We build handling machines to order, each for a single customer. Customers ask us for an electric transfer cart that steers freely, without rails, to carry dies, coils and machine parts between halls.

1. Payload 20 t on a flat deck of at least 3.6 x 1.9 m. Loads stand on four feet or lie lengthwise as a coil. Their centre may be 100 mm off the cart's middle, both along and across.
2. Body no larger than 4.5 x 2.5 m over everything, deck no higher than 700 mm.
3. It must turn end for end within a circle 8 m across.
4. Indoor concrete floors, up to 12 mm out of plane under the wheels. Ground clearance 40 mm or more when loaded. No wheel may press on the floor with more than 90 kN.
5. At least 20 m a minute with full load. Customers' charging bays and spares suit 48 V carts with 9 kW of traction power; keep to both.
6. 3 km of loaded travel on one charge, refilled within 12 hours by their 50 A chargers.
7. The operator walks beside it with a radio remote; a cable pendant must work as a fallback. A stop button at each end. If power fails, the cart must stop and stay put.
8. A dead cart must be freed and steered by hand with its load on.
9. Empty mass 7 t at most. A crane with a lengthwise spreader beam lifts it empty, with slings that may lean inward by up to 15 degrees. Nothing for lifting may stick out while it drives.
10. Lashing points on all four sides, 2.5 t each.
11. Battery ventilation to EN 62485-3, where the battery gives off gas.
12. We expect 40 carts a year. Works cost should stay under 45,000 euros.

# The design

**What the load does to the floor**

1. *Wheel load.* The drawn parts weigh 6.15 t; with cables and weld beads I allow 6.2 t for the empty cart. With 20 t that is 257 kN, or 64.3 kN a wheel on four wheels. Axles stand 2,700 mm apart and the drive wheels 1,650. A load 100 mm to one side adds 196 x 0.1 / 1.65 = 11.9 kN to one drive wheel; 100 mm lengthwise adds 3.6 kN. The worst wheel carries 80 kN. A three-wheeler would put 129 kN on its single wheel, so it fails the 90 kN limit.

2. *Three supports from four wheels.* On a rigid frame, 12 mm of floor error could leave two diagonal wheels with 129 kN each, as the treads yield only 2 to 3 mm. So both front wheels stand in one rocker on a lengthwise 60 mm pin. It tilts 0.5 degrees each way, which is 14 mm over its 1,600 mm track. Then its webs meet the girders. The price is that the drive wheels take all the roll moment.

**Turning a loaded cart on the spot**

3. *Layout.* Two rear drive wheels run at different speeds. Free casters would need trail. Twisting a 250 mm tread at rest takes about 0.6 x 64.3 kN x 62.5 mm = 2.4 kN m. With 18.4 kN of drive force, two casters would need 0.26 m of trail, and a 400 mm wheel would then swing far outside its 640 mm well. So the casters have no trail and are steered by power.

4. *Steering.* Each fork hangs under a bought worm slewing drive of 61:1, turned by a 1 kW servo gearmotor of 40:1. It gives 3.2 x 40 x 0.92 x 61 x 0.4 = 2,870 N m, and twice that briefly. At a friction of 1 and 68 kN the tread wants 4.2 kN m, so a turn at rest on grippy floors uses the peak. The slewing drive takes 338 kN axially and 34 kN m of tilt; a caster turned crosswise and pushed against a step by both drives at peak sees 36.8 kN x 0.49 m = 18 kN m. Range is 110 degrees each way; a turn on the spot needs 73.5.

**Moving 26 t at walking pace**

5. *Drive.* Each side has a 4.5 kW, 1,500 rpm motor, a 25:1 helical-bevel reducer and a 3:1 gear pair. The wheel gets 29 x 75 x 0.85 = 1,849 N m, rated at 1,840, so both push with 18.4 kN. Rolling at an assumed 3% needs 7.7 kN. A single 75:1 reducer would have to bear the wheel's 3,680 N m peak; behind the gear pair a 1,500 N m reducer is enough.

6. *Gear size.* Module 4 with 69 and 23 teeth leaves the guard 52 mm above the floor. Module 5 with 60 teeth has a tip radius of 155 mm, and the same guard would hang at 39 mm.

7. *Wheels.* All four use the same cast steel core, 400 x 250 mm with its polyurethane tread, each on two 32216 taper roller bearings. At 80 kN the 80 mm drive axle, in 42CrMo4, sees about 4.4 kN m beside its inner bearing, or 88 MPa. The pinion's push at peak torque, 3,680 / 0.138 = 27 kN, can raise that to about 150 MPa.

8. *Brakes.* A spring-applied 60 N m brake on each motor gives 60 x 75 / 0.2 = 22.5 kN at the wheel before losses. A rod leads its release to a handle in the side recess. A switch on the release opens both stop channels, so a freed cart cannot be driven.

**A low deck over a battery**

9. *Frame.* Two box girders in S355 run lengthwise, 350 mm deep in the middle and 180 over the wheels. With the load 100 mm off centre one girder takes 123 kN; in the middle that is 83 kN m on 1,180 cm3, or 70 MPa. Girders of 350 mm throughout would leave no room for the rocker and drives under a low deck.

10. *Battery.* Twenty-four sealed lead-acid cells, 48 V and 400 Ah, stand between the girders under a flush hatch. Lithium would be lighter, but the 7 t limit doesn't need that and the cost aim speaks against it. 3 km takes 7.7 kN x 3,000 m / 0.7 = 9 kWh of the nominal 19.2. Gas leaves through eight 50 mm holes in the rear cross tubes and rail, 157 cm2 against the 148 required if charging ends at 4.4 A.

11. *Hatch.* It is 20 mm plate with three ribs. A 20 t coil along the middle is estimated to stress it to 230 MPa, which is still to be tested.

12. *Lifting.* Four bars pull out of side recesses until the shackle pins stand 120 mm outside the rail. A sling leaning 20 degrees then passes the deck's edge at 120 - 238 x 0.364 = 33 mm. A latch keeps each bar out. If only two slings carry, each shackle takes 3.2 t of its 3.25 at a lean of 15 degrees, so a cart heavier than 6.27 t would need larger ones. At 20 degrees it would take 3.3 t, so the manual allows no more than 15. The bar is weaker: at its latch notch, 25 x 80 mm, two slings give 30.4 kN x 0.217 m = 6.6 kN m, or 247 MPa against a yield of 345. It needs more section or stronger steel, unless the lifting rules' safety factor is shown.

**Power and signals**

13. *Electrical box.* It hangs behind the rear cover, with controls on a recessed panel. Copper bars join contactor, controllers and steering fuses. Battery leads are 70 mm2 for 220 A, motor leads 35 mm2 for 110 A; they cross three slotted stirrups. Steering cables and the cable to the front stop button and front sensor run in steel conduits along the girders.

14. *Stopping.* Both stop buttons, the radio or pendant, and the brake releases act on two channels into a safety relay. Only one control station is live at a time. A laser sensor at each end is there to stop the cart when it drives that way. The rear one alone would leave the operator to watch the front, where only the sounder warns.

**Making, at 40 a year**

- Frame, rocker and drive boxes: laser- or plasma-cut plate and sawn sections, welded. This needs jigs but no dies, and asks for flat outlines and simple folds.
- Axle seats, pivot bores and slewing seats: machined after welding, so they carry stock.
- Wheel cores: sand cast, as 160 alike a year repay a pattern; the grooves have draft.
- Treads: poured round the core.
- Axles, caps, spacers: turned. Gears: hobbed and induction-hardened.
- Covers, trays, electrical box: laser-cut, folded where needed.
- Bought: motors, reducers, brakes, slewing drives, servos, bearings, cells, switchgear, shackles and lashing rings.

**Assembly and service**

1. Weld girders, cross tubes, seats and rails; add deck, posts, guides and rings; spot the cover threads through the hung covers, drill and tap them; paint.
2. Fit lifting bars and latches.
3. Build each drive unit on the bench, bolt it under its seat with eight M20, align, ream and dowel it.
4. Build the rocker with its casters, raise it, shim it, and push the pin in from the front.
5. Bolt in the electrical box, lower the battery, lay the cables.
6. Hang and screw on covers and skirts; close the hatch.

For service, the skirts hang on hooks once unscrewed, axles draw outward, and the battery lifts out by four eyes.

**Check against the brief**

1. Payload 20 t: met by calculation for girders (70 MPa) and axles (150 MPa); rocker, pivot pin and cross tubes still to be calculated; hatch under a coil, deck plates under single feet and treads to be tested. Deck 4.0 x 2.2 m: met.
2. Size: met, 4,073 x 2,256 mm over button, aerial and lashing rings; deck at 600.
3. Turning circle: met, 7.0 m about the drive axle's middle.
4. Floor error: met, 14 mm. Clearance: met, about 45 mm loaded on a level floor. Wheel load: met at rest, 80 kN with the empty mass evenly shared. Full braking in reverse adds 45 x 1.2 / 2.7 / 2 = 10 kN if the common centre of gravity is 1.2 m up; the buyer must give the loads' height, and taller ones need softer braking.
5. Speed: met, 25 m a minute. 48 V and 9 kW: met.
6. 3 km: to be tested. Charging: 400 / 50 = 8 hours plus the final taper, to be tested.
7. Radio and pendant: receiver and pendant socket fitted, handset and pendant supplied loose; radio range to be tested, as the body shades the rear aerial toward the front. Stop buttons: met. Braking on power loss: fitted; stopping distance to be tested.
8. Dead cart: handles free the brakes. With the skirt off, a spanner on each steering worm turns the casters; that takes up to 4,200 / (61 x 0.4) = 172 N m in a tight space, so it is to be tested under load.
9. Mass: 6.2 t estimated, to be weighed. Sling lean: 15 degrees not shown until the cart weighs 6.27 t or less and the bars are proven. Stowed lifting bars: met, inside the body.
10. Lashing: twelve rings of 3 t against 2.5; their welds and the 10 mm rail wall are yet to be worked out.
11. Ventilation: open; the buyer must confirm the chargers' final current, and above 4.67 A the holes must grow.
12. Cost: not costed; to be checked against 45,000 euros before release. Lead-acid cells, one wheel core for all corners and plate work without dies serve it.

A weak spot I don't accept: the front sensor, on the cover under the stop button, is untested. Before release it must be shown to stop the cart with 20 t on the deck at 25 m a minute before it reaches anyone; so must the rear one.

Weak spots still open: the treads are squeezed by up to an estimated 14% and need the hard compound; their maker must confirm it for 80 kN. Loads further off centre than the brief allows soon overload a drive wheel; the deck needs marks for the 100 mm zone, which aren't in the model yet.

design.py (build123d, millimetres) builds the pieces and their assembly, and ends with product, the parts list, where each made piece names the folder of its shop programs. Its other words: bodies: what moves as one, the first standing still; joins: how the copies of a body hold; joints: a tree, each at 0 in the pose drawn; stops: copies that meet at the end of a range; couples: gears, screws, belts and cables; followers: pushed along until they touch; rolls: how it runs on the floor; order: each copy with the way it comes from, and how far; show: about six seconds of the product at work; along: threaded on before the wire is fixed; carries: the load of its use; yearly: how many are made in a year; spec: the ratings, loads, sizes and flows of such a product; drives: what moves each axis; tools: tool points with their payload; unit: two parts of one bought reducer or screw; harnesses: wires and cables with their ends, holds and runs, cut to length; tolerances: datums, sizes and fits that matter, by piece. Part 1 of 5:

FILE: design.py
"""Trackless battery transfer cart, 20 t. X runs across it and Y along it: power-steered casters on a rocker in front (-Y), drive wheels at the rear."""

from itertools import pairwise
from math import acos, asin, atan, cos, degrees, hypot, radians, sin, tan

from build123d import *


X, Y, Z = Vector(1, 0, 0), Vector(0, 1, 0), Vector(0, 0, 1)
SIDES = (-1, 1)
QUARTERS = [(side, end) for side in SIDES for end in SIDES]
STANDING = (Align.CENTER, Align.CENTER, Align.MIN)
HANGING = (Align.CENTER, Align.CENTER, Align.MAX)


def polar(radius, angle):
    return radius * cos(radians(angle)), radius * sin(radians(angle))


def bolt_circle(diameter, count, start=0):
    return [polar(diameter / 2, start + 360 * k / count) for k in range(count)]


def grid(xs, ys):
    return [(x, y) for x in xs for y in ys]


def both(size):
    return -size, size


# Body
LENGTH, WIDTH, HEIGHT, GROUND_GAP, CORNER_R = 4000, 2200, 600, 50, 125
SIDE_X, END_Y = WIDTH / 2, LENGTH / 2
CORNER_X, CORNER_Y = SIDE_X - CORNER_R, END_Y - CORNER_R
DECK_T = 20
DECK_BORDER = 130  # a square butt round the deck's field: it shows on top, and is stitch-welded from below
FIELD_X, FIELD_Y = SIDE_X - DECK_BORDER, END_Y - DECK_BORDER
RAIL_H, RAIL_W, RAIL_T = 180, 70, 10  # flanges and wall
UNDER_DECK = HEIGHT - DECK_T
UNDER_FRAME = UNDER_DECK - RAIL_H
FRAME_MID = UNDER_DECK - RAIL_H / 2
RAIL_TIP = SIDE_X - RAIL_W
SKIRT_T, CORNER_T, SEAM = 6, 8, 3  # thicknesses
EDGE_BREAK = 0.5  # ground at 45 degrees on the cut edges that a hand meets, before painting
SKIRT_TOP, SKIRT_IN = UNDER_FRAME - SEAM, SIDE_X - SKIRT_T
RECESS_Y, RECESS_W, RECESS_SILL = 800, 180, 285
VENT_Y, VENT_Z, VENT_EYE, VENT_BOW_R, VENT_BOW_W, VENT_RIM_R, VENT_SLIT, VENT_TOP, VENT_L = 1160, 243, 44, 73, 22, 112, 6, 78, 270
LASH_PITCH, LASH_Z, LASH_WIRE, LASH_R, LASH_STAND, SADDLE_W = 640, 510, 16, 40, 12, 30
STOP_X, STOP_Z, STOP_D, STOP_STROKE, RESET_STROKE, BUTTON_HOLE = -160, 375, 76, 5, 3, 22.3
HATCH_W, HATCH_L, HATCH_GAP, HATCH_EYE = 780, 1960, 3, 12  # over battery and motor terminals; it bears on girders, bulkheads and bolsters
HATCH_SCREWS, HATCH_EYES = grid(both(362), (-880, 0, 880)), grid([0], both(480))
HATCH_RIB_L, HATCH_RIB_W, HATCH_RIB_YS = 630, 120, (-300, 0, 300)  # a 20 t coil along the middle gives 230 MPa
# The threads for hatch, skirts and covers are spotted through those pieces on the welded frame, then drilled and tapped
POST_W, POST_T, COVER_SCREW_Z = 50, 15, (90, 225, 370)
END_POST_X, MIDDLE_POST_X, SIDE_POST_YS = CORNER_X - POST_W / 2, 65, (30, 950, CORNER_Y - POST_W / 2)
HOOK_Z, HOOK_H, HOOK_BARB, HOOK_SLOT = 300, 20, 2, (18, 30)  # unscrewed, a cover or skirt hangs until it is lifted by its lower edge
COVER_RIB_W, COVER_RIB_T, COVER_RIB_ZS = 24, 8, (GROUND_GAP + 12, SKIRT_TOP - 12)
LINER_T, RECESS_BACK, BAFFLE_W, BAFFLE_H, BAFFLE_DEPTH = 3, 995, 300, 250, 25

# Lifting lugs: each pulls out of its recess until the pin stands 120 outside the rail; a sling leaning inward by 20 degrees then clears the deck, but the shackles allow 15
LUG_T, LUG_H, LUG_R, LUG_TAIL, LUG_PULL, LUG_PLAY, LUG_STOP, LUG_STOP_L, DETENT = 25, 100, 35, 575, 180, 1, 16, 60, 5
LIFT_X, LIFT_Y, LIFT_Z, LIFT_PIN, LIFT_THREAD, LIFT_WIRE, LIFT_EYE, LIFT_HALF, LIFT_LEG = 1040, 770, 362, 19, 16, 16, 18, 22, 55
LUG_LOW = UNDER_FRAME - LUG_PLAY - LUG_H
LUG_MID = LUG_LOW + LUG_H / 2
GUIDE_T, GUIDE_HALF, GUIDE_LOW, PLUNGER, PLUNGER_L = 20, 40, 270, 12, 26
OUTER_GUIDE_X = RECESS_BACK - GUIDE_T / 2
INNER_GUIDE_X = OUTER_GUIDE_X - GUIDE_T - LUG_PULL - LUG_STOP
LUG_STOP_X = INNER_GUIDE_X + (GUIDE_T + LUG_STOP) / 2
SHACKLE_SPAN = LIFT_HALF + LIFT_EYE / 2
SHACKLE_LEAN = degrees(acos((LIFT_Z - RECESS_SILL - LIFT_WIRE / 2) / (LIFT_LEG + LIFT_HALF)))  # its bow lies on the recess's floor
LATCH_Y, LATCH_Z, LATCH_T, LATCH_H, LATCH_REACH, LATCH_HUB, LATCH_TAIL, LATCH_TAIL_W = 820, 380, 15, 30, 85, 16, 55, 16
LATCH_PIN, LATCH_SHOULDER, LATCH_THREAD, LATCH_THREAD_L = 12, 16, 10, 16  # ISO 7379
NOTCH_W, NOTCH_DEPTH, NOTCH_R = 22, 20, 3
LATCH_X, LATCH_RISE, LATCH_SPAN = RECESS_BACK + LATCH_SHOULDER / 2, LUG_LOW + LUG_H - LATCH_Z, LATCH_Y - LIFT_Y + LUG_T / 2
LATCH_DROP = degrees(asin(LATCH_RISE / hypot(LATCH_SPAN, NOTCH_DEPTH - LATCH_RISE)) + atan((NOTCH_DEPTH - LATCH_RISE) / LATCH_SPAN))
LATCH_LIFT = degrees(asin((LATCH_SPAN - LUG_T - LATCH_TAIL_W / 2) / LATCH_TAIL))

# Frame
GIRDER_IN, GIRDER_W, GIRDER_H, WEB_T, TOP_T, FLANGE_T, FLANGE_INSET, FLANGE_R = 325, 150, 350, 15, 20, 15, 12, 45
GIRDER_OUT, GIRDER_X, GIRDER_END = GIRDER_IN + GIRDER_W, GIRDER_IN + GIRDER_W / 2, END_Y - RAIL_W
GIRDER_CLEAR, BELLY_Z = GIRDER_W - 2 * WEB_T, UNDER_DECK - GIRDER_H
BELLY_Y, HAUNCH_Y, WEB_SPLICE, FLANGE_SPLICE = 570, 920, 450, 1200
FLANGE_RISE = FLANGE_INSET + FLANGE_T / 2
BOLSTER_W, BOLSTER_T, BOLSTER_R, RIB_T, BULKHEAD_T = 100, 12, 20, 10, 15
AXLE_SPACING, DRIVE_TRACK, CASTER_TRACK, WELL_L = 2700, 1650, 1600, 640
AXLE_Y, DRIVE_X, CASTER_X = AXLE_SPACING / 2, DRIVE_TRACK / 2, CASTER_TRACK / 2
BOLSTER_YS = [y + step for y in both(AXLE_Y) for step in both((WELL_L + BOLSTER_W) / 2)]
BAY_HALF, BOLSTER_CAP_T = 565, 6
# Charging gas leaves under the deck: through notches in the bulkhead, and 157 cm2 of holes in the rear bolsters and rail (EN 62485-3 asks 148)
BAY_NOTCH_X, BAY_NOTCH_W, BAY_NOTCH_H, GAS_HOLE, GAS_RISE = 100, 160, 120, 50, 42  # the battery leads pass one notch, clear of its sill
GAS_XS = [side * (80 + 65 * k) for side in SIDES for k in range(4)]
BULKHEAD_Y = BAY_HALF + BULKHEAD_T / 2
OUTRIGGER_YS = (-BULKHEAD_Y, 0, BULKHEAD_Y)
SEAT_T, PLATE_T, DOWEL_D, BEAD_ROOM = 30, 25, 16, 12
MOUNT_L = WELL_L - 2 * BEAD_ROOM
UNDER_SEAT = UNDER_DECK - SEAT_T
SEAT_BOLTS = grid((-150, -50, 50, 150), both(280))
SEAT_DOWELS = [(-100, -280), (100, 280)]
CONDUIT_D, CONDUIT_T, CONDUIT_FROM, CONDUIT_TO = 16, 2, -1780, 1040
CONDUIT_X, CONDUIT_Z = CONDUIT_D / 2 - GIRDER_IN, UNDER_FRAME - CONDUIT_D / 2
DUCT_D, DUCT_FROM, DUCT_TO = 25, -800, 1560  # the steering cables' conduits
DUCT_X, DUCT_Z = GIRDER_OUT + DUCT_D / 2, UNDER_FRAME - DUCT_D / 2
STIRRUP_T, STIRRUP_R, STIRRUP_W, STIRRUP_X, STIRRUP_Z, STIRRUP_PITCH, LANE, STOP_LANE_Z = 5, 6, 40, 300, 95, 220, 30, 375
STIRRUP_YS = [1190 + k * STIRRUP_PITCH for k in range(3)]

# Wheel sets, along the axle from the wheel's middle toward the cart's middle
WHEEL_D, WHEEL_W, CORE_D, RIM_BORE, HUB_D, HUB_FACE, CORE_WEB, CORE_DRAFT = 400, 250, 356, 312, 216, 115, 36, 3
AXLE_Z = WHEEL_D / 2
TREAD_CROWN = 0.5
BEARING_32216 = (80, 140, 35.25, 33, 28)  # bore, outside, width, cone, cup
CAGE_ROOM, CAGE_OVERHANG, CONE_ABUTMENT = 134, 4, 90  # the 32216 wants 134 free for 7 beyond its cup, and a shoulder of 90 at most
SLIP, PILOT_PLAY, CUP_PRESS = 0.04, 0.1, 0.08
AXLE_D, HUB_SEAT = BEARING_32216[0], BEARING_32216[1] - CUP_PRESS
CUP_SHOULDER, CONE_NOSE, HUB_BORE = HUB_FACE - BEARING_32216[2], HUB_FACE - BEARING_32216[3], 126
HUB_BOLTS, HUB_DOWELS, HUB_BOLT, HUB_TAP, HUB_DOWEL, HUB_DOWEL_DEPTH = bolt_circle(180, 6), bolt_circle(180, 2, 30), 12, 24, 12, 20
SEAL_TRACK, SEAL_D, SEAL_W, CAP_T, CAP_SPIGOT = 100, 120, 12, 16, 6
CAP_FACE = HUB_FACE + CAP_T
CHEEK_AT, DRIVE_CHEEK_AT = 150, 215
AXLE_THREAD, AXLE_HEAD, AXLE_TAIL, AXLE_FLAT, FINE_PITCH, LOCKNUT_H = 75, 15, 20, 38, 2, 14
KEEPER_L, KEEPER_W, KEEPER_T, AXLE_FLAT_L = 140, 48, 10, AXLE_HEAD + 2
KEEPER_BOLTS = grid(both(45), [AXLE_FLAT + KEEPER_W / 2])

# Drive units: 25 x 69 / 23 = 75 to 1, so 1500 rpm gives 20 rpm and 25 m a minute; module 4 keeps the guard above the ground gap
MODULE, GEAR_TEETH, PINION_TEETH, PRESSURE_ANGLE, BACKLASH, REDUCER_RATIO = 4, 69, 23, 20, 0.15, 25
GEAR_CENTRES = MODULE * (GEAR_TEETH + PINION_TEETH) / 2
GEAR_FROM, GEAR_TO, GEAR_WEB_FACE, GEAR_BOSS, PINION_FROM, PINION_TO, PINION_WASHER_T = 152, 202, 156, 250, 149, 205, 6
OUTPUT_D, OUTPUT_KEY, OUTPUT_KEYSEAT, PINION_KEYWAY = 50, (14, 9, 80), 5.5, 28.8  # DIN 6885
PINION_HUB_D, PINION_HUB_TO, BORE_COVER_T, KEYWAY_CORNER = 76, 233, 1.5, 0.7
MOTOR_SHAFT, MOTOR_SHAFT_L, MOTOR_KEY, BRAKE_KEY, MOTOR_KEYSEAT, HUB_KEYWAY = 28, 60, (8, 7, 50), (8, 7, 25), 4, 17.3  # DIN 6885
B5_D, B5_T, B5_SPIGOT, B5_SPIGOT_L, B5_BOLTS = 250, 15, 180, 4, bolt_circle(215, 4, 45)  # IEC flange FF215
REDUCER_AT = DRIVE_CHEEK_AT + PLATE_T
REDUCER_H, REDUCER_W, REDUCER_NOSE, INPUT_OFFSET, INPUT_FACE, OUTPUT_JOURNAL, INPUT_JOURNAL = 230, 190, 190, 140, 270, 65, 50
MOTOR_D, MOTOR_L, ARMATURE_D, MOTOR_POST, MOTOR_POST_ZS = 190, 380, 122, 122, (265, 315)
BRAKE_D, BRAKE_L, BRAKE_CIRCLE, BRAKE_CABLE = 165, 66, 145, 7.6
BRAKE_BOX, BRAKE_BOX_AT, BRAKE_LEAD, BRAKE_SWITCH_LEAD = (32, 60, 58), (92, 0, 37), (120, 0, 37), (96, 0, 78)  # the brake's terminal box and its two glands
# Hand release: a quarter turn of the handle in the rear recess frees that side's brake, with the load on the deck
RELEASE_TILT, RELEASE_AT, RELEASE_D, RELEASE_FROM, RELEASE_TO, RELEASE_BEND, RELEASE_HANDLE = 15, 22, 12, 103, 610, 18, 52
CAM_TIP, CAM_D, CAM_END, CAM_PIN, CAM_PIN_AT = 60, 22, 127, 4, 115
# In the first 30 degrees, before the brake lets go, a lobe on the cam forces a switch open in both stop channels: a freed cart can't be reset or driven
LOBE_R, LOBE_LIFT, LOBE_END = 20, 4, 100
LIMIT_SEAT, LIMIT_T, LIMIT_W, LIMIT_L, LIMIT_FROM, LIMIT_ROLLER, LIMIT_STEM, LIMIT_STEM_L, LIMIT_STROKE, LIMIT_TAP = 84, 16, 40, 50, 53, 10, 8, 27, 5, 13
LIMIT_X, ROLLER_Z = -LIMIT_SEAT - LIMIT_T / 2, RELEASE_AT + LOBE_R - LOBE_LIFT + LIMIT_ROLLER / 2
LIMIT_SCREWS, LIMIT_LEAD = grid(both(12.5), [LIMIT_FROM + 6]), (LIMIT_X, 0, LIMIT_FROM + LIMIT_L + 8)
BRAKE_SCREWS, MOTOR_TAIL_HOLES = bolt_circle(BRAKE_CIRCLE, 3), bolt_circle(BRAKE_CIRCLE, 12, RELEASE_TILT)
MOTOR_X, RELEASE_Y = DRIVE_X - REDUCER_AT - INPUT_OFFSET, AXLE_Y + GEAR_CENTRES - INPUT_FACE - MOTOR_L - RELEASE_AT
END_PLATE_Y, END_PLATE_T, END_PLATE_LOW, BOX_TOP_FROM, BOX_TOP_TO = 220, 20, 130, -260, 195
CHEEK_TOP, CHEEK_HALF = UNDER_SEAT - PLATE_T - AXLE_Z, END_PLATE_Y + END_PLATE_T + 10
GUARD_T, GUARD_W, GUARD_AT, GUARD_LOW, GUARD_SCREW_UP, GUARD_SCREW_HALF = 2, 84, 171, 147, 160, 21
SHIELD_AT = GUARD_AT - (GUARD_W - GUARD_T) / 2
SHIELD_R, UNMESH = GEAR_BOSS / 2 + 2, 2 * MODULE + 1
GREASE_AT, GREASE_PIPE_D, GREASE_BORE, GREASE_FROM, GREASE_TO = (190, 108), 14, 7, -190, 175  # the pipe ends over the pinion

# Casters: no trail; each fork hangs under a worm slewing drive, which a servo gearmotor turns
# Forks and rocker are stress-relieved after welding; then crown and seat are faced flat within 0.1, with their registers
CROWN_Z, CROWN_T, CROWN_R, CROWN_W, CROWN_SEAT, FORK_HALF, SPOT_FACE = 410, 22, 220, 374, 324, 112, 2
CROWN_TOP, CROWN_SINK_D, CROWN_SINK = CROWN_Z + CROWN_T, 26, 10  # the screws' heads are sunk clear of the tread
SLEW_H, SLEW_D, SLEW_RING_D, SLEW_RING_T, SLEW_RACE, SLEW_BORE, SLEW_BOSS, SLEW_GRIP, SLEW_TAP, SLEW_RATIO = 108, 345, 316, 30, 222, 206, 208, 77, 28, 61
SLEW_TOP, SLEW_SCREWS, SLEW_BOLTS = CROWN_TOP + SLEW_H, bolt_circle(175, 12, 15), bolt_circle(270, 12, 15)
CROWN_BORE, SEAT_REGISTER, UNDER_CASTER_SEAT = SLEW_RACE + 2 * PILOT_PLAY, SLEW_BOSS + 2 * PILOT_PLAY, SLEW_TOP - SPOT_FACE
WORM_Y, WORM_Z, WORM_D, WORM_FACE, WORM_FLANGE, WORM_PILOT, WORM_SCREWS = -174, 54, 48, 160, 90, 60, bolt_circle(100, 4, 45)
STEER_SHAFT, STEER_SHAFT_L, STEER_KEY, STEER_KEYWAY = 25, 50, (8, 7, 40), 15.8  # DIN 6885
# The gearmotor's back stands 59 from the girder: a key reaches its screws there, and it draws off the worm and comes down between the rocker's webs
STEER_BOX_L, STEER_GRIP, STEER_GEAR_D, STEER_GEAR_W, SERVO_AT, SERVO_W, SERVO_TAIL = 106, 96, 70, 24, 62, 80, 305
STEER_RANGE, SPOT_ANGLE = 110, degrees(atan(AXLE_SPACING / CASTER_X))

# Rocker: it carries both casters, so that the cart stands on three points over 14 mm of twist in the floor
ROCK, PIVOT_Z, PIVOT_D, BUSH_D, BUSH_L, BUSH_FLANGE_D, BUSH_FLANGE, ROCKER_FLOAT = 0.5, 300, 60, 75, 50, 90, 7.5, 0.2
PIVOT_FACE, PIVOT_BOSS_D, PIVOT_BOSS_L = WELL_L / 2 - PLATE_T, 120, 45
# Bosses and hangers are bored in line and faced after welding; shims of 1 to 7 at each end take up the frame's tolerance
THRUST_FACE, THRUST_D, SHIM_T, BUSH_PLAY, ROCKER_OUT = PIVOT_FACE + SPOT_FACE, 180, 4, 0.08, 280
BOSS_FACE = THRUST_FACE - SHIM_T - ROCKER_FLOAT - BUSH_FLANGE
ROCKER_IN, ROCKER_LOW, ROCKER_TIE_X, ROCKER_FLOOR_T, CASTER_SEAT_HALF = ROCKER_OUT - PLATE_T, 150, 430, 8, 195
ROCKER_FLOOR_TOP = ROCKER_LOW + BEAD_ROOM + ROCKER_FLOOR_T
ROCKER_NECK, ROCKER_STOP = UNDER_FRAME - 28, UNDER_FRAME - GIRDER_OUT * tan(radians(ROCK))
PIVOT_CAP_BOLTS, PIVOT_PIN_BOLTS, GROMMET_HOLE, GROMMET_AT, STEER_CABLE = grid(both(60), [0]), grid(both(15), [0]), 32, (560, 325), 12

# Holes by which the welding and boring jigs hold the plates
JIG_HOLE, CHEEK_JIG, FORK_JIG, PIVOT_JIG = 6, [(-180, 260), (180, 260), (-100, 40)], [(-85, 170), (85, 170), (-85, 20)], grid(both(105), (10, 70))
SEAT_JIG, CROWN_JIG = grid(both(150), both(150)), grid(both(110), both(165))

# Battery of 24 gel cells 5 PzV 400
CELL_L, CELL_W, CELL_H, CELL_POST, CELL_ROWS, CELL_COLUMNS, LINK_T = 198, 101, 463, 10, 8, 3, 4
POLE_HALF = (CELL_L - CELL_W) / 2
TRAY_T, TRAY_R, TRAY_W, TRAY_HALF, TRAY_FLOOR, TRAY_FLANGE = 5, 6, 596, 412, 65, 515
BEARER, BEARER_T, BEARER_L = 100, 10, 600
TRAY_BOLT, TRAY_BOLT_X, TRAY_BOLT_Y, JACK_SCREWS, WELD_NUT_H, CLAMP_T = 10, 170, 490, grid(both(200), [330]), 8, 10
TRAY_EYE, TRAY_EYE_X, TRAY_EYE_Y, TRAY_EYE_Z, TRAY_EYE_R = 50, 245, 485, 510, 45
STACK_FRONT = TRAY_HALF - CELL_ROWS * CELL_W
POLE_Z = TRAY_FLOOR + CELL_H + CELL_POST
ROW_YS = [TRAY_HALF - CELL_W * (row + 0.5) for row in range(CELL_ROWS)]
PLUS_X, MINUS_X, LUG_GAP = POLE_HALF - CELL_L, -POLE_HALF, 2  # a lead's ring lug fills the gap under its bolt
STRIP_PITCH, STRIP_T, FUSE_POST_H = 60, 2, 100  # the fuse has the centres of DIN 43560
POLE_HEAD, POLE_BOLT_L, FUSE_POST_FLATS = 24, 20, 30
STRIP_ANGLE = degrees(asin(STRIP_PITCH / CELL_W))
STRIP_Y, BEARER_Z = ROW_YS[0] + CELL_W * cos(radians(STRIP_ANGLE)), POLE_Z - STRIP_T - FUSE_POST_H - TRAY_T
FUSE_POSTS = grid((PLUS_X + STRIP_PITCH, PLUS_X), [STRIP_Y])
PLUG_W, PLUG_T, PLUG_L, PLUG_NOSE, SOCKET_L, PLUG_PITCH, PLUG_Z, PLUG_SCREW_ZS = 90, 40, 110, 40, 70, 36, 355, (270, 300)  # DIN 43589, 320 A
PLUG_AT = Vector(-BAY_NOTCH_X, BAY_HALF + BULKHEAD_T + PLUG_T / 2, PLUG_Z)

# Electrical box. Places in it are (across, up, out), as seen from behind the cart
BOX_FROM, BOX_TO, BOX_LOW, BOX_HIGH, BOX_DEPTH, BOX_T, BOX_LIP, LID_T = -630, 910, 65, 395, 178, 3, 30, 2
BOX_END_T, GASKET_T, GASKET_GAP, MULLION_W, MULLION_T, KNOB_D, KNOB_HOLE = 8, 3, 2, 50, 8, 50, 58
HANGER_W, HANGER_T, HANGER_LOW, HANGER_HIGH, HANGERS, HANGER_SCREW_Z = 80, 10, 120, 540, (-600, 880), (150, 340)
BOX_BACK = BOLSTER_YS[-1] + BOLSTER_W / 2 + HANGER_T
BOX_MID, BOX_L = (BOX_FROM + BOX_TO) / 2, BOX_TO - BOX_FROM
MOUNTING_T, MOUNTING_LOW, MOUNTING_HIGH, MOUNTING_SCREWS = 10, 128, 360, grid((-445, 660), (150, 340))
MOUNTING_Y = BOX_BACK + BOX_T + MOUNTING_T
LIP_FACE = BOX_BACK + BOX_DEPTH - MOUNTING_Y
BOX_FRONT = LIP_FACE + GASKET_GAP
PANEL_FROM, LIP_ROWS = 610, (BOX_LOW + 19, BOX_HIGH - 19)
LID_SPAN, PANEL_SPAN = (BOX_FROM - BOX_END_T, PANEL_FROM - 0.5), (PANEL_FROM, BOX_TO + BOX_END_T)
LIP_SCREWS, MULLION_SCREWS = grid((*range(-600, 600, 195), 635, 760, 885), LIP_ROWS), grid((PANEL_FROM - 12, PANEL_FROM + 12), (135, 230, 325))
LID_SCREWS, PANEL_SCREWS = ([(a, up) for a, up in LIP_SCREWS + MULLION_SCREWS if start < a < end] for start, end in (LID_SPAN, PANEL_SPAN))
PANEL_FACE, BARREL_L, PANEL_ROOM = BOX_FRONT + BOX_T, 45, 34  # only the stop button and the aerial stand out past the rear cover
AERIAL_H, AERIAL_STUD = 65, 18  # its plastic dome reaches out of the steel body, as far as the lashing ring's saddle; the panel is its ground plane
PANEL = {"Warning light": (780, 315), "Aerial": (860, 315), "Reset switch": (670, 230), "Stop switch": (760, 230), "Pendant socket": (850, 230), "Gauge": (680, 150)}
CHARGE_AT, CHARGE_BODY, CHARGE_HALF, CHARGE_SCREWS = (685, 310), (56, 32), 28, grid(both(39), [0])
SCANNER_AT, SCANNER_SCREWS = (800, 145), grid(both(22), [0])
FRONT_SCANNER_AT = (STOP_X, SCANNER_AT[1])  # on the front cover, under the stop button
GLAND_Z, STEER_GLAND_X, STEER_GLAND_Z, LOOM_BAR_D, LOOM_BARS = 105, 535, 366, 6, [(108, 140), (374, 140)]
FOOT_T, DEVICE_H, RELAY_H, BAR_OUT, MINUS_OUT, BAR_W, BAR_T = 7, 70, 98, 80, 100, 25, 5
LINK_ROW, PLUS_ROW, MINUS_ROW, MOTOR_ROW, CONTROLLER_A, CONTROLLER_UP, MOTOR_HALF, MINUS_TAP, POWER_LINK = 245, 290, 335, 235, 325, 243, 20, 380, 90
CONTACTOR_A, ISOLATOR_A, ISOLATOR_UP, ISOLATOR_HALF, FUSE_A, FUSE_PITCH, MINUS_A, STEER_FUSE_A, STEER_FUSE_UP = -165, -40, 190, 35, 150, 65, 48, -437, 263
DEVICES = {  # places, screw holes, power terminals
    "Motor controller": (grid((CONTROLLER_A, -CONTROLLER_A), [CONTROLLER_UP]), grid(both(76), both(100)),
                         [(0, MINUS_ROW - CONTROLLER_UP, MINUS_OUT), (0, PLUS_ROW - CONTROLLER_UP, BAR_OUT), *[(a, MOTOR_ROW - CONTROLLER_UP, BAR_OUT) for a in both(MOTOR_HALF)]]),
    "Contactor": ([(CONTACTOR_A, LINK_ROW)], grid(both(36), [-30]), [(0, 0, BAR_OUT), (0, PLUS_ROW - LINK_ROW, BAR_OUT)]),
    "Isolator": ([(ISOLATOR_A, ISOLATOR_UP)], grid(both(35), [-42]), [(a, LINK_ROW - ISOLATOR_UP, BAR_OUT) for a in both(ISOLATOR_HALF)]),
    "Fuse box": ([(FUSE_A, LINK_ROW)], grid(both(32), [-31]), [(a * FUSE_PITCH, 0, BAR_OUT) for a in (-1, 0, 1)]),
    "Minus post": ([(MINUS_A, MINUS_ROW)], grid(both(27), [0]), [(0, 0, MINUS_OUT)]),
    "Control fuse": ([(CONTACTOR_A, 155)], grid(both(29), [0]), []),
    "Converter": ([(-520, 255)], grid(both(45), both(83)), []),
    "Radio receiver": ([(750, 295)], grid([0], both(43)), []),
    "Safety relay": ([(-597, 245)], grid([0], both(61)), []),
    "Steering fuse box": ([(STEER_FUSE_A, STEER_FUSE_UP)], grid([0], both(89)), [(0, MINUS_ROW - STEER_FUSE_UP, MINUS_OUT), (0, PLUS_ROW - STEER_FUSE_UP, BAR_OUT)]),
}
BOARD_AT, BOARD_L, BOARD_W, BOARD_T, PILLAR_H = (520, 275), 180, 130, 1.6, 10
BOARD_HOLES = grid((-85, 0, 85), both(60)) + grid(both(85), [0])
BATTERY_GLANDS, MOTOR_GLANDS, SIGNAL_GLANDS = [FUSE_A, MINUS_A], [-side * (CONTROLLER_A + a) for side in SIDES for a in both(MOTOR_HALF)], [205, -205, 600]

# Folded pieces: the middle line of the sheet
BELLY_LINE = [(-FLANGE_SPLICE, UNDER_FRAME + FLANGE_RISE), (-HAUNCH_Y, UNDER_FRAME + FLANGE_RISE), (-BELLY_Y, BELLY_Z + FLANGE_RISE)]
BELLY_LINE += [(-y, z) for y, z in reversed(BELLY_LINE)]
RECESS_HALF = RECESS_W / 2 + 15
RECESS_LINE = [(-RECESS_HALF, UNDER_FRAME), *grid(both(RECESS_HALF), [RECESS_SILL - LINER_T / 2]), (RECESS_HALF, UNDER_FRAME)]
BAFFLE_LINE = [(0, -BAFFLE_W / 2), (-BAFFLE_DEPTH, -BAFFLE_W / 2), (-BAFFLE_DEPTH, BAFFLE_W / 2), (0, BAFFLE_W / 2)]
GUARD_HALF = END_PLATE_Y + END_PLATE_T + GUARD_T / 2
GUARD_LINE = [(-GUARD_HALF, GUARD_SCREW_UP + 20), (-GUARD_HALF, 70 - GUARD_LOW), (70 - GUARD_HALF, -GUARD_LOW)]
GUARD_LINE += [(-y, z) for y, z in reversed(GUARD_LINE)]
TRAY_LINE = [(-TRAY_FLANGE, BEARER_Z + TRAY_T / 2), (-TRAY_HALF - TRAY_T / 2, BEARER_Z + TRAY_T / 2), (-TRAY_HALF - TRAY_T / 2, TRAY_FLOOR - TRAY_T / 2)]
TRAY_LINE += [(-y, z) for y, z in reversed(TRAY_LINE)]
STIRRUP_LINE = [(-STIRRUP_X, UNDER_DECK), (-STIRRUP_X, STIRRUP_Z), (STIRRUP_X, STIRRUP_Z), (STIRRUP_X, UNDER_DECK)]
BOX_LINE = [(BOX_DEPTH - BOX_T / 2, BOX_HIGH - BOX_LIP), (BOX_DEPTH - BOX_T / 2, BOX_HIGH - BOX_T / 2), (BOX_T / 2, BOX_HIGH - BOX_T / 2)]
BOX_LINE += [(y, BOX_LOW + BOX_HIGH - z) for y, z in reversed(BOX_LINE)]

# Fasteners: pitch, across flats, height of hexagon head, height of nut, socket head's diameter, its key
METRIC = {3: (0.5, 5.5, 2, 2.4, 5.5, 2.5), 5: (0.8, 8, 3.5, 4.7, 8.5, 4), 6: (1, 10, 4, 5.2, 10, 5), 8: (1.25, 13, 5.3, 6.8, 13, 6),
          10: (1.5, 16, 6.4, 8.4, 16, 8), 12: (1.75, 18, 7.5, 10.8, 18, 10), 16: (2, 24, 10, 14.8, 24, 14), 20: (2.5, 30, 12.5, 18, 30, 17)}
CLEAR = {3: 3.2, 5: 5.5, 6: 6.6, 8: 9, 10: 11, 12: 13.5, 16: 17.5, 20: 22}
COUNTERSINK, CLINCH_HOLE = {6: 13.5, 12: 27}, 6.4


def chamfered(corners):
    """A section, as (radius, z) of a turned piece, from corners that may carry a chamfer as their third size."""
    points = []
    for before, (r, z, *cut), after in zip(corners[-1:] + corners, corners, corners[1:] + corners[:1]):
        here = Vector(r, z)
        points += [here + (Vector(*other[:2]) - here).normalized() * cut[0] for other in (before, after)] if cut else [here]
    return [(p.X, p.Y) for p in points]


def axle_section(inner_cheek):
    head, nut = -CHEEK_AT - PLATE_T - AXLE_HEAD, inner_cheek + PLATE_T
    track, seat, thread = (SEAL_TRACK - SLIP) / 2, (AXLE_D - SLIP) / 2, AXLE_THREAD / 2
    return chamfered([(0, head), (track, head, 1), (track, -HUB_FACE, 2), (seat, -HUB_FACE), (seat, nut - 6, 1), (thread - 1.5, nut - 6),
                      (thread - 1.5, nut - 1), (thread, nut - 1), (thread, nut + AXLE_TAIL, 1.5), (0, nut + AXLE_TAIL)])


def sleeve_section(outside, length):
    return chamfered([(AXLE_D / 2 + 0.1, 0, 1), (outside / 2, 0, 1), (outside / 2, length, 1), (AXLE_D / 2 + 0.1, length, 1)])


# Half sections of the turned pieces
SEAL_HOUSING = [(SEAL_D / 2, CAP_FACE - SEAL_W, 0.7), (SEAL_TRACK / 2 + 5, CAP_FACE - SEAL_W, 0.5), (SEAL_TRACK / 2 + 5, HUB_FACE + 1, 0.5), (CAGE_ROOM / 2, HUB_FACE + 1, 0.7),
                (CAGE_ROOM / 2, HUB_FACE - CAP_SPIGOT, 0.5), ((HUB_SEAT - PILOT_PLAY) / 2, HUB_FACE - CAP_SPIGOT, 1), ((HUB_SEAT - PILOT_PLAY) / 2, HUB_FACE, 0.7)]
CAP_SECTION = chamfered([*SEAL_HOUSING, (HUB_D / 2, HUB_FACE, 1), (HUB_D / 2, CAP_FACE, 1), (SEAL_D / 2, CAP_FACE, 1)])
GEAR_TIP, PINION_TIP = MODULE * (GEAR_TEETH + 2) / 2, MODULE * (PINION_TEETH + 2) / 2
GEAR_SECTION = chamfered([*SEAL_HOUSING, (GEAR_BOSS / 2, HUB_FACE, 1), (GEAR_BOSS / 2, GEAR_FROM, 2), (GEAR_TIP, GEAR_FROM, 1), (GEAR_TIP, GEAR_TO, 1),
                          (HUB_D / 2, GEAR_TO, 1), (HUB_D / 2, GEAR_WEB_FACE, 2), (SEAL_D / 2, GEAR_WEB_FACE, 1)])
PINION_SECTION = chamfered([(OUTPUT_D / 2, PINION_FROM, 1), (PINION_TIP, PINION_FROM, 1), (PINION_TIP, PINION_TO, 1), (PINION_HUB_D / 2, PINION_TO, 1),
                            (PINION_HUB_D / 2, PINION_HUB_TO, 1), (OUTPUT_D / 2, PINION_HUB_TO, 1)])
KEYWAY_SECTION = chamfered([(0, -OUTPUT_KEY[0] / 2), *[(PINION_KEYWAY, y, KEYWAY_CORNER) for y in both(OUTPUT_KEY[0] / 2)], (0, OUTPUT_KEY[0] / 2)])
DRIVE_AXLE_SECTION, CASTER_AXLE_SECTION = axle_section(DRIVE_CHEEK_AT), axle_section(CHEEK_AT)
SLEEVE_SECTION = sleeve_section(CONE_ABUTMENT, 2 * CONE_NOSE)
DRIVE_SPACER_SECTION, CASTER_SPACER_SECTION = (sleeve_section(SEAL_TRACK - SLIP, cheek - HUB_FACE) for cheek in (DRIVE_CHEEK_AT, CHEEK_AT))
PIVOT_BOSS_SECTION = chamfered([(BUSH_D / 2, -PIVOT_BOSS_L, 1), (PIVOT_BOSS_D / 2, -PIVOT_BOSS_L, 1), (PIVOT_BOSS_D / 2, 0, 1), (BUSH_D / 2, 0, 1)])
CORE_GROOVE = [(HUB_D / 2, HUB_FACE), (HUB_D / 2 + CORE_DRAFT, CORE_WEB / 2, 15), (RIM_BORE / 2 - CORE_DRAFT, CORE_WEB / 2, 15), (RIM_BORE / 2, WHEEL_W / 2)]
CORE_HALF = [(HUB_BORE / 2, CUP_SHOULDER), (HUB_SEAT / 2, CUP_SHOULDER), (HUB_SEAT / 2, HUB_FACE - 1), (HUB_SEAT / 2 + 1, HUB_FACE), *CORE_GROOVE, (CORE_D / 2, WHEEL_W / 2)]


def outline(corners):
    """A sketch through corners (x, y), each rounded by its third size if it has one."""
    with BuildSketch() as sketch:
        with BuildLine():
            Polyline(*[corner[:2] for corner in corners], close=True)
        make_face()
        for x, y, *radius in corners:
            if radius:
                fillet(sketch.vertices().sort_by_distance((x, y, 0))[0], radius[0])
    return sketch.sketch


def section(corners):
    return Plane.XZ * outline(corners)


def folded(line, thickness, radius):
    """The edge-on sketch of a sheet that is bent along a middle line, with one inside radius."""
    points = [Vector(*p) for p in line]
    ways = [(b - a).normalized() for a, b in pairwise(points)]
    left, right = [], []
    for point, before, after in zip(points, ways[:1] + ways, ways + ways[-1:]):
        shift = Z.cross(before + after) * (thickness / 2 / (1 + before.dot(after)))
        turn = round(before.cross(after).Z, 6)
        for face, corner, inside in ((left, point + shift, turn > 0), (right, point - shift, turn < 0)):
            face.append((corner.X, corner.Y, radius if inside else radius + thickness) if turn else (corner.X, corner.Y))
    return outline(right + left[::-1])


def oblong(x0, x1, y0, y1):
    return outline([(x0, y0), (x1, y0), (x1, y1), (x0, y1)])


def hexagon(flats, z=0):
    with BuildSketch(Plane.XY.offset(z)) as sketch:
        RegularPolygon(flats / 2, 6, major_radius=False)
    return sketch.sketch


def tooth_gaps(teeth):
    """The spaces between involute teeth, with a tooth on +X."""
    pitch = MODULE * teeth / 2
    base, root, beyond = pitch * cos(radians(PRESSURE_ANGLE)), pitch - 1.25 * MODULE, pitch + 1.2 * MODULE
    start, narrowing = max(base, root), 0.9 if root < base else 1

    def half_gap(r):
        unwound = [tan(acos(base / v)) - acos(base / v) for v in (r, pitch)]
        return 90 / teeth + degrees(BACKLASH / 2 / pitch + unwound[0] - unwound[1])

    radii = [start + (beyond - start) * k / 5 for k in range(6)]
    with BuildSketch() as gap:
        with BuildLine():
            for side in SIDES:
                Spline(*[polar(r, side * half_gap(r)) for r in radii])
                if root < base:
                    Line(polar(root, side * narrowing * half_gap(base)), polar(base, side * half_gap(base)))
            Line(*[polar(root, side * narrowing * half_gap(start)) for side in SIDES])
            Line(*[polar(beyond, side * half_gap(beyond)) for side in SIDES])
        make_face()
        fillet(gap.vertices().sort_by(Axis.X)[:2], (0.38 if root < base else 0.3) * MODULE)
    with BuildSketch() as gaps:
        with PolarLocations(0, teeth, 180 / teeth):
            add(gap.sketch)
    return gaps.sketch


def bore(diameter, sunk=0):
    """A bored seat through a plate, with a lead-in at each mouth; the upper one may be sunk in a spot face."""
    r, low, top = diameter / 2, -PLATE_T / 2, PLATE_T / 2 - sunk
    return turned([(0, low), (r + 1, low), (r, low + 1), (r, top - 1), (r + 1, top), (0, top)])


def cut_edges(plate):
    """The rims of a plate's outline and openings on both faces, without the holes that a screw, button or grommet fills."""
    rims = [wire for face in plate.faces().filter_by(Plane.XY) for wire in face.wires()]
    return [edge for rim in rims if round(rim.bounding_box().size.X) > GROMMET_HOLE for edge in rim.edges()]


def moved(points, by):
    return [(x + by[0], y + by[1]) for x, y in points]


def at(origin, z=Z, x=None):
    return Plane(origin, x_dir=x, z_dir=z).location


# Frame

def make_girder_top():
    with BuildPart() as top:
        Box(GIRDER_CLEAR, 2 * GIRDER_END, TOP_T)
        with Locations([(x - GIRDER_X, y) for x, y in HATCH_SCREWS if x > 0]):
            Hole(12 / 2)
    return top.part


def make_long_web():
    with BuildPart() as web:
        extrude(outline([(-GIRDER_END, UNDER_DECK), (-GIRDER_END, UNDER_FRAME), (-HAUNCH_Y, UNDER_FRAME, 100), (-BELLY_Y, BELLY_Z, 100),
                         (WEB_SPLICE, BELLY_Z), (WEB_SPLICE, UNDER_DECK)]), WEB_T / 2, both=True)
    return web.part


def make_short_web():
    with BuildPart() as web:
        extrude(outline([(WEB_SPLICE, UNDER_DECK), (WEB_SPLICE, BELLY_Z), (BELLY_Y, BELLY_Z, 100), (HAUNCH_Y, UNDER_FRAME, 100),
                         (GIRDER_END, UNDER_FRAME), (GIRDER_END, UNDER_DECK)]), WEB_T / 2, both=True)
    return web.part


def make_belly_flange():
    with BuildPart() as flange:
        extrude(folded(BELLY_LINE, FLANGE_T, FLANGE_R), GIRDER_CLEAR / 2, both=True)
    return flange.part


def make_end_flange():
    with BuildPart() as flange:
        Box(GIRDER_CLEAR, GIRDER_END - FLANGE_SPLICE, FLANGE_T)
    return flange.part


def make_diaphragm():
    with BuildPart() as diaphragm:
        extrude(oblong(*both(GIRDER_CLEAR / 2), UNDER_FRAME + FLANGE_INSET + FLANGE_T, UNDER_DECK - TOP_T), RIB_T / 2, both=True)
        chamfer(diaphragm.edges().filter_by(Axis.Z), 15)
    return diaphragm.part


def bolster(length, gas_xs=()):
    with BuildPart() as tube:
        with BuildSketch(Plane.YZ):
            RectangleRounded(BOLSTER_W, RAIL_H, BOLSTER_R)
            RectangleRounded(BOLSTER_W - 2 * BOLSTER_T, RAIL_H - 2 * BOLSTER_T, BOLSTER_R - BOLSTER_T, mode=Mode.SUBTRACT)
        extrude(amount=length / 2, both=True)
        Cylinder(8 / 2, RAIL_H, align=HANGING, mode=Mode.SUBTRACT)  # vent and drain
        for x in gas_xs:
            with Locations(at((x, 0, GAS_RISE), Y)):
                Hole(GAS_HOLE / 2)
    return tube.part


def make_middle_bolster():
    return bolster(2 * GIRDER_IN)


def make_vented_bolster():
    return bolster(2 * GIRDER_IN, GAS_XS)


def make_outer_bolster():
    return bolster(RAIL_TIP - GIRDER_OUT)


def make_bolster_cap():
    with BuildPart() as cap:
        with BuildSketch():
            RectangleRounded(BOLSTER_W - 2 * BOLSTER_T, RAIL_H - 2 * BOLSTER_T, BOLSTER_R - BOLSTER_T)
        extrude(amount=BOLSTER_CAP_T / 2, both=True)
    return cap.part


def make_bulkhead():
    with BuildPart() as bulkhead:
        extrude(oblong(*both(GIRDER_IN), BELLY_Z + 10, UNDER_DECK), BULKHEAD_T / 2, both=True)
        with BuildSketch(), Locations(grid(both(BAY_NOTCH_X), [UNDER_DECK])):
            RectangleRounded(BAY_NOTCH_W, 2 * BAY_NOTCH_H, 15)
        extrude(amount=BULKHEAD_T, both=True, mode=Mode.SUBTRACT)
        with Locations(grid([PLUG_AT.X], PLUG_SCREW_ZS)):
            Hole(6 / 2)
        with Locations((-GIRDER_IN, CONDUIT_Z)):
            Box(2 * CONDUIT_D + 4, CONDUIT_D + 4, BULKHEAD_T, mode=Mode.SUBTRACT)
    return bulkhead.part


def make_outrigger():
    web, foot = SIDE_X - RAIL_T, GROUND_GAP + 20
    with BuildPart() as outrigger:
        extrude(outline([(GIRDER_OUT, UNDER_DECK), (GIRDER_OUT, BELLY_Z + 10), (SKIRT_IN - 150, BELLY_Z + 10, 60), (SKIRT_IN - 50, foot), (SKIRT_IN, foot),
                         (SKIRT_IN, UNDER_FRAME), (RAIL_TIP, UNDER_FRAME), (RAIL_TIP, UNDER_FRAME + RAIL_T + 1), (web, UNDER_FRAME + RAIL_T + 1, 12),
                         (web, UNDER_DECK - RAIL_T - 1, 12), (RAIL_TIP, UNDER_DECK - RAIL_T - 1), (RAIL_TIP, UNDER_DECK)]), RIB_T / 2, both=True)
        with Locations((GIRDER_OUT, DUCT_Z)):
            Box(2 * DUCT_D + 4, DUCT_D + 4, RIB_T, mode=Mode.SUBTRACT)
    return outrigger.part


def make_gusset():
    with BuildPart() as gusset:
        extrude(outline([(SKIRT_IN, UNDER_FRAME), (SKIRT_IN - 240, UNDER_FRAME), (SKIRT_IN - 240, UNDER_FRAME - 25),
                         (SKIRT_IN - 30, GROUND_GAP + 20), (SKIRT_IN, GROUND_GAP + 20)]), RIB_T / 2, both=True)
    return gusset.part


def make_drive_seat():
    with BuildPart() as seat:
        extrude(oblong(GIRDER_OUT - DRIVE_X, RAIL_TIP - DRIVE_X, *both(WELL_L / 2)), SEAT_T / 2, both=True)
        with Locations(SEAT_BOLTS):
            Hole(20 / 2)
        with Locations(SEAT_DOWELS):
            Hole(DOWEL_D / 2)
    return seat.part


def make_pivot_hanger():
    half, top, chin = GIRDER_IN - 30, UNDER_DECK - BOLSTER_R - 10 - PIVOT_Z, UNDER_FRAME - 20 - PIVOT_Z
    with BuildPart() as hanger:
        extrude(outline([(-half, top), (-half, chin, 30), (0, -95, 80), (half, chin, 30), (half, top)]), PLATE_T / 2, both=True)
        with Locations((0, 0, PLATE_T / 2)):  # thrust face, open below for the shims
            Hole(THRUST_D / 2, SPOT_FACE)
        add(bore(PIVOT_D, SPOT_FACE), mode=Mode.SUBTRACT)
        with Locations(PIVOT_CAP_BOLTS):
            Hole(12 / 2)
        with Locations(PIVOT_JIG):
            Hole(JIG_HOLE / 2)
    return hanger.part


def rail(length):
    with BuildPart() as channel:
        extrude(Plane.YZ * oblong(*both(RAIL_H / 2), 0, RAIL_W), length / 2, both=True)
        extrude(Plane.YZ * oblong(*both(RAIL_H / 2 - RAIL_T), RAIL_T, RAIL_W), length / 2, both=True, mode=Mode.SUBTRACT)
    return channel.part


def make_side_rail():
    return rail(2 * CORNER_Y)


def make_end_rail():
    return rail(2 * CORNER_X)


def make_rear_rail():
    # Outlets for the charging gas
    with BuildPart() as channel:
        add(make_end_rail())
        with Locations(grid(GAS_XS, [GAS_RISE])):
            Hole(GAS_HOLE / 2)
        chamfer(channel.edges().filter_by(GeomType.CIRCLE).group_by(Axis.Z)[0], EDGE_BREAK)
    return channel.part


def make_corner_post():
    with BuildPart() as post:
        with BuildSketch():
            Circle(CORNER_R)
            Circle(CORNER_R - CORNER_T, mode=Mode.SUBTRACT)
            Rectangle(CORNER_R, CORNER_R, align=Align.MIN, mode=Mode.INTERSECT)
        extrude(amount=UNDER_DECK - GROUND_GAP)
        chamfer(post.edges().filter_by(Axis.Z) + post.edges().filter_by(GeomType.CIRCLE).group_by(Axis.Z)[0], EDGE_BREAK)
    return post.part


def make_lifting_lug():
    nose, top = LIFT_X + LUG_R, LUG_LOW + LUG_H
    with BuildPart() as lug:
        extrude(outline([(LUG_TAIL, top, 4), (LUG_TAIL, LUG_LOW, 4), (RECESS_BACK + 5, LUG_LOW), (nose, LIFT_Z - 22, LUG_R), (nose, top, LUG_R)]), LUG_T / 2, both=True)
        with BuildSketch(), Locations((LATCH_X - LUG_PULL, top)):
            RectangleRounded(NOTCH_W, 2 * NOTCH_DEPTH, NOTCH_R)
        extrude(amount=LUG_T, both=True, mode=Mode.SUBTRACT)
        chamfer(cut_edges(lug), EDGE_BREAK)
        for diameter, places in ((LIFT_PIN + 1, [(LIFT_X, LIFT_Z)]), (LUG_STOP, [(LUG_STOP_X, LUG_MID)]), (DETENT, grid((INNER_GUIDE_X, INNER_GUIDE_X - LUG_PULL), [LUG_MID]))):
            with Locations(places):
                Hole(diameter / 2)
    return lug.part


def make_lug_latch():
    top = LATCH_RISE + LATCH_H
    with BuildPart() as latch:
        with BuildSketch():
            add(outline([(-LATCH_REACH, LATCH_RISE, 3), (-LATCH_HUB, LATCH_RISE, 8), (-LATCH_HUB, 0), (LATCH_HUB, 0), (LATCH_HUB, top, 30), (-LATCH_REACH, top, 3)]))
            Circle(LATCH_HUB)
            with Locations((0, -LATCH_TAIL / 2)):
                SlotCenterToCenter(LATCH_TAIL, LATCH_TAIL_W, rotation=90)
        extrude(amount=LATCH_T / 2, both=True)
        Hole(LATCH_PIN / 2 + 0.15)
    return latch.part


def make_latch_screw():
    shoulder, head = (LATCH_PIN - SLIP) / 2, LATCH_SHOULDER + 9
    with BuildPart() as screw:
        revolve(section([(0, 0), (shoulder, 0), (shoulder, LATCH_SHOULDER), (9, LATCH_SHOULDER), (9, head), (0, head)]), Axis.Z)
        Cylinder(LATCH_THREAD / 2, LATCH_THREAD_L, align=HANGING)
        extrude(hexagon(6, head), -5, mode=Mode.SUBTRACT)
    return screw.part

def lug_guide(corners):
    with BuildPart() as guide:
        extrude(outline(corners), GUIDE_T / 2, both=True)
        with Locations((LIFT_Y, LUG_MID + LUG_PLAY / 2)):
            Box(LUG_T + 2 * LUG_PLAY, LUG_H + LUG_PLAY, GUIDE_T, mode=Mode.SUBTRACT)
    return guide.part


def make_outer_lug_guide():
    half = RECESS_HALF + 7
    with BuildPart() as guide:
        add(lug_guide([(RECESS_Y - half, UNDER_DECK), (RECESS_Y - half, GUIDE_LOW, 10), (RECESS_Y + half, GUIDE_LOW, 10), (RECESS_Y + half, UNDER_DECK)]))
        with BuildSketch(), Locations((RELEASE_Y, AXLE_Z + (OUTER_GUIDE_X - MOTOR_X) * tan(radians(RELEASE_TILT)))):
            SlotOverall(RELEASE_D + 7, RELEASE_D + 3, rotation=90)
        extrude(amount=GUIDE_T, both=True, mode=Mode.SUBTRACT)
        with Locations((LATCH_Y, LATCH_Z)):
            Hole(LATCH_THREAD / 2)
    return guide.part


def make_inner_lug_guide():
    half = [(2 * GUIDE_HALF, UNDER_DECK), (GUIDE_HALF, UNDER_FRAME, 40), (GUIDE_HALF, GUIDE_LOW, 15)]
    with BuildPart() as guide:
        add(lug_guide([(LIFT_Y + side * y, *rest) for side in SIDES for y, *rest in half[::-side]]))
        with Locations(at((LIFT_Y - GUIDE_HALF, LUG_MID, 0), -X)):
            Hole(PLUNGER / 2, GUIDE_HALF)
    return guide.part


def make_spring_plunger():
    # Its ball is drawn pressed home
    return turned([(0, 0), (3.2, 0), (4, LUG_PLAY), (PLUNGER / 2, LUG_PLAY), (PLUNGER / 2, LUG_PLAY + PLUNGER_L), (0, LUG_PLAY + PLUNGER_L)])


def make_tray_bearer():
    with BuildPart() as bearer:
        extrude(Plane.YZ * outline([(0, 0), (BEARER, 0), (BEARER, BEARER_T), (BEARER_T, BEARER_T), (BEARER_T, BEARER), (0, BEARER)]), BEARER_L / 2, both=True)
        with Locations(grid(both(TRAY_BOLT_X), [BAY_HALF - TRAY_BOLT_Y])):
            Hole(TRAY_BOLT / 2)
    return bearer.part


def make_cover_post():
    with BuildPart() as post:
        extrude(oblong(*both(POST_W / 2), GROUND_GAP + 5, UNDER_FRAME), POST_T / 2, both=True)
        with Locations(grid([0], COVER_SCREW_Z)):
            Hole(6 / 2)
        with Locations((0, HOOK_Z - 0.5)):
            Box(*HOOK_SLOT, POST_T, align=(Align.CENTER, Align.MIN, Align.CENTER), mode=Mode.SUBTRACT)
    return post.part


def make_box_hanger():
    with BuildPart() as hanger:
        extrude(oblong(*both(HANGER_W / 2), HANGER_LOW, HANGER_HIGH), HANGER_T / 2, both=True)
        with Locations(grid([0], HANGER_SCREW_Z)):
            Hole(8 / 2)
    return hanger.part


def make_cable_stirrup():
    with BuildPart() as stirrup:
        extrude(folded(STIRRUP_LINE, STIRRUP_T, STIRRUP_R), STIRRUP_W / 2, both=True)
        chamfer(cut_edges(stirrup), EDGE_BREAK)
        with BuildSketch(Plane.ZX.offset(STIRRUP_Z)), GridLocations(0, LANE, 1, 18):  # slots for the cable ties
            SlotOverall(14, 6)
        with BuildSketch(*[Plane((x, STOP_LANE_Z, 0), Z, X) for x in both(STIRRUP_X)]), GridLocations(0, LANE / 2, 1, 2):
            SlotOverall(14, 6)
        extrude(amount=STIRRUP_T, both=True, mode=Mode.SUBTRACT)
    return stirrup.part


def make_conduit():
    return make_washer(CONDUIT_D - 2 * CONDUIT_T, CONDUIT_D, CONDUIT_TO - CONDUIT_FROM)


def make_steering_conduit():
    return make_washer(DUCT_D - 2 * CONDUIT_T, DUCT_D, DUCT_TO - DUCT_FROM)


def make_conduit_bush(tube, inside):
    seat, way, rim = tube / 2 - CONDUIT_T + 0.15, inside / 2, tube / 2 - 0.5
    return turned([(way, -12), (seat, -12, 0.5), (seat, 0), (rim, 0), (rim, 3, 1), (way, 3, 1)])


# Deck, skirts and covers

def make_deck_side_strip():
    with BuildPart() as strip:
        extrude(outline([(FIELD_X, 0), (SIDE_X, 0), (SIDE_X, END_Y, CORNER_R), (FIELD_X, END_Y)]), DECK_T / 2, both=True)
        butts = strip.faces().sort_by(Axis.X)[0].edges() + strip.faces().sort_by(Axis.Y)[0].edges()
        chamfer([edge for edge in cut_edges(strip) if edge not in butts], EDGE_BREAK)  # both faces, as two of the four strips lie turned over
    return strip.part


def make_deck_end_strip():
    with BuildPart() as strip:
        extrude(oblong(*both(FIELD_X), FIELD_Y, END_Y), DECK_T / 2, both=True)
        chamfer(strip.edges().filter_by(Axis.X).group_by(Axis.Y)[-1], EDGE_BREAK)
    return strip.part


def make_deck_end_plate():
    # The deck's field is butt-welded over the bolsters from plates that fit the cutting table, and ground flush
    with BuildPart() as plate:
        extrude(oblong(*both(FIELD_X), HATCH_L / 2, FIELD_Y), DECK_T / 2, both=True)
        with BuildSketch(Plane.YZ), Locations((HATCH_L / 2, DECK_T / 2)):  # the edge is broken along the hatchway only
            RegularPolygon(EDGE_BREAK, 4)
        extrude(amount=HATCH_W / 2, both=True, mode=Mode.SUBTRACT)
    return plate.part


def make_deck_middle_plate():
    with BuildPart() as plate:
        extrude(oblong(HATCH_W / 2, FIELD_X, *both(HATCH_L / 2)), DECK_T / 2, both=True)
        chamfer(plate.edges().group_by(Axis.Z)[-1].sort_by(Axis.X)[0], EDGE_BREAK)  # the hatchway's rim
    return plate.part


def make_hatch():
    with BuildPart() as hatch:
        Box(HATCH_W - 2 * HATCH_GAP, HATCH_L - 2 * HATCH_GAP, DECK_T)
        chamfer(cut_edges(hatch), EDGE_BREAK)
        with Locations(Plane.XY.offset(DECK_T / 2)), Locations(HATCH_SCREWS):
            CounterSinkHole(CLEAR[12] / 2, COUNTERSINK[12] / 2, counter_sink_angle=90)
        with Locations(HATCH_EYES):  # for eye bolts DIN 580
            Hole(HATCH_EYE / 2)
    return hatch.part


def make_hatch_rib():
    with BuildPart() as rib:
        Box(HATCH_RIB_L, HATCH_RIB_W, DECK_T)
    return rib.part


def screwed_cover(start, end, posts):
    with BuildPart() as cover:
        extrude(oblong(start + 1, end - 1, GROUND_GAP, SKIRT_TOP), SKIRT_T / 2, both=True)
        with Locations(Plane.XY.offset(SKIRT_T / 2)), Locations(grid(posts, COVER_SCREW_Z)):
            CounterSinkHole(CLEAR[6] / 2, COUNTERSINK[6] / 2, counter_sink_angle=90)
    return cover.part


def make_cover_hook():
    barb, tip = POST_T + 1, POST_T + 15
    with BuildPart() as hook:
        extrude(outline([(0, 0), (barb, 0), (barb, -HOOK_BARB), (tip - 6, -HOOK_BARB), (tip, HOOK_H / 2), (tip, HOOK_H, 4), (0, HOOK_H)]), SKIRT_T / 2, both=True)
    return hook.part
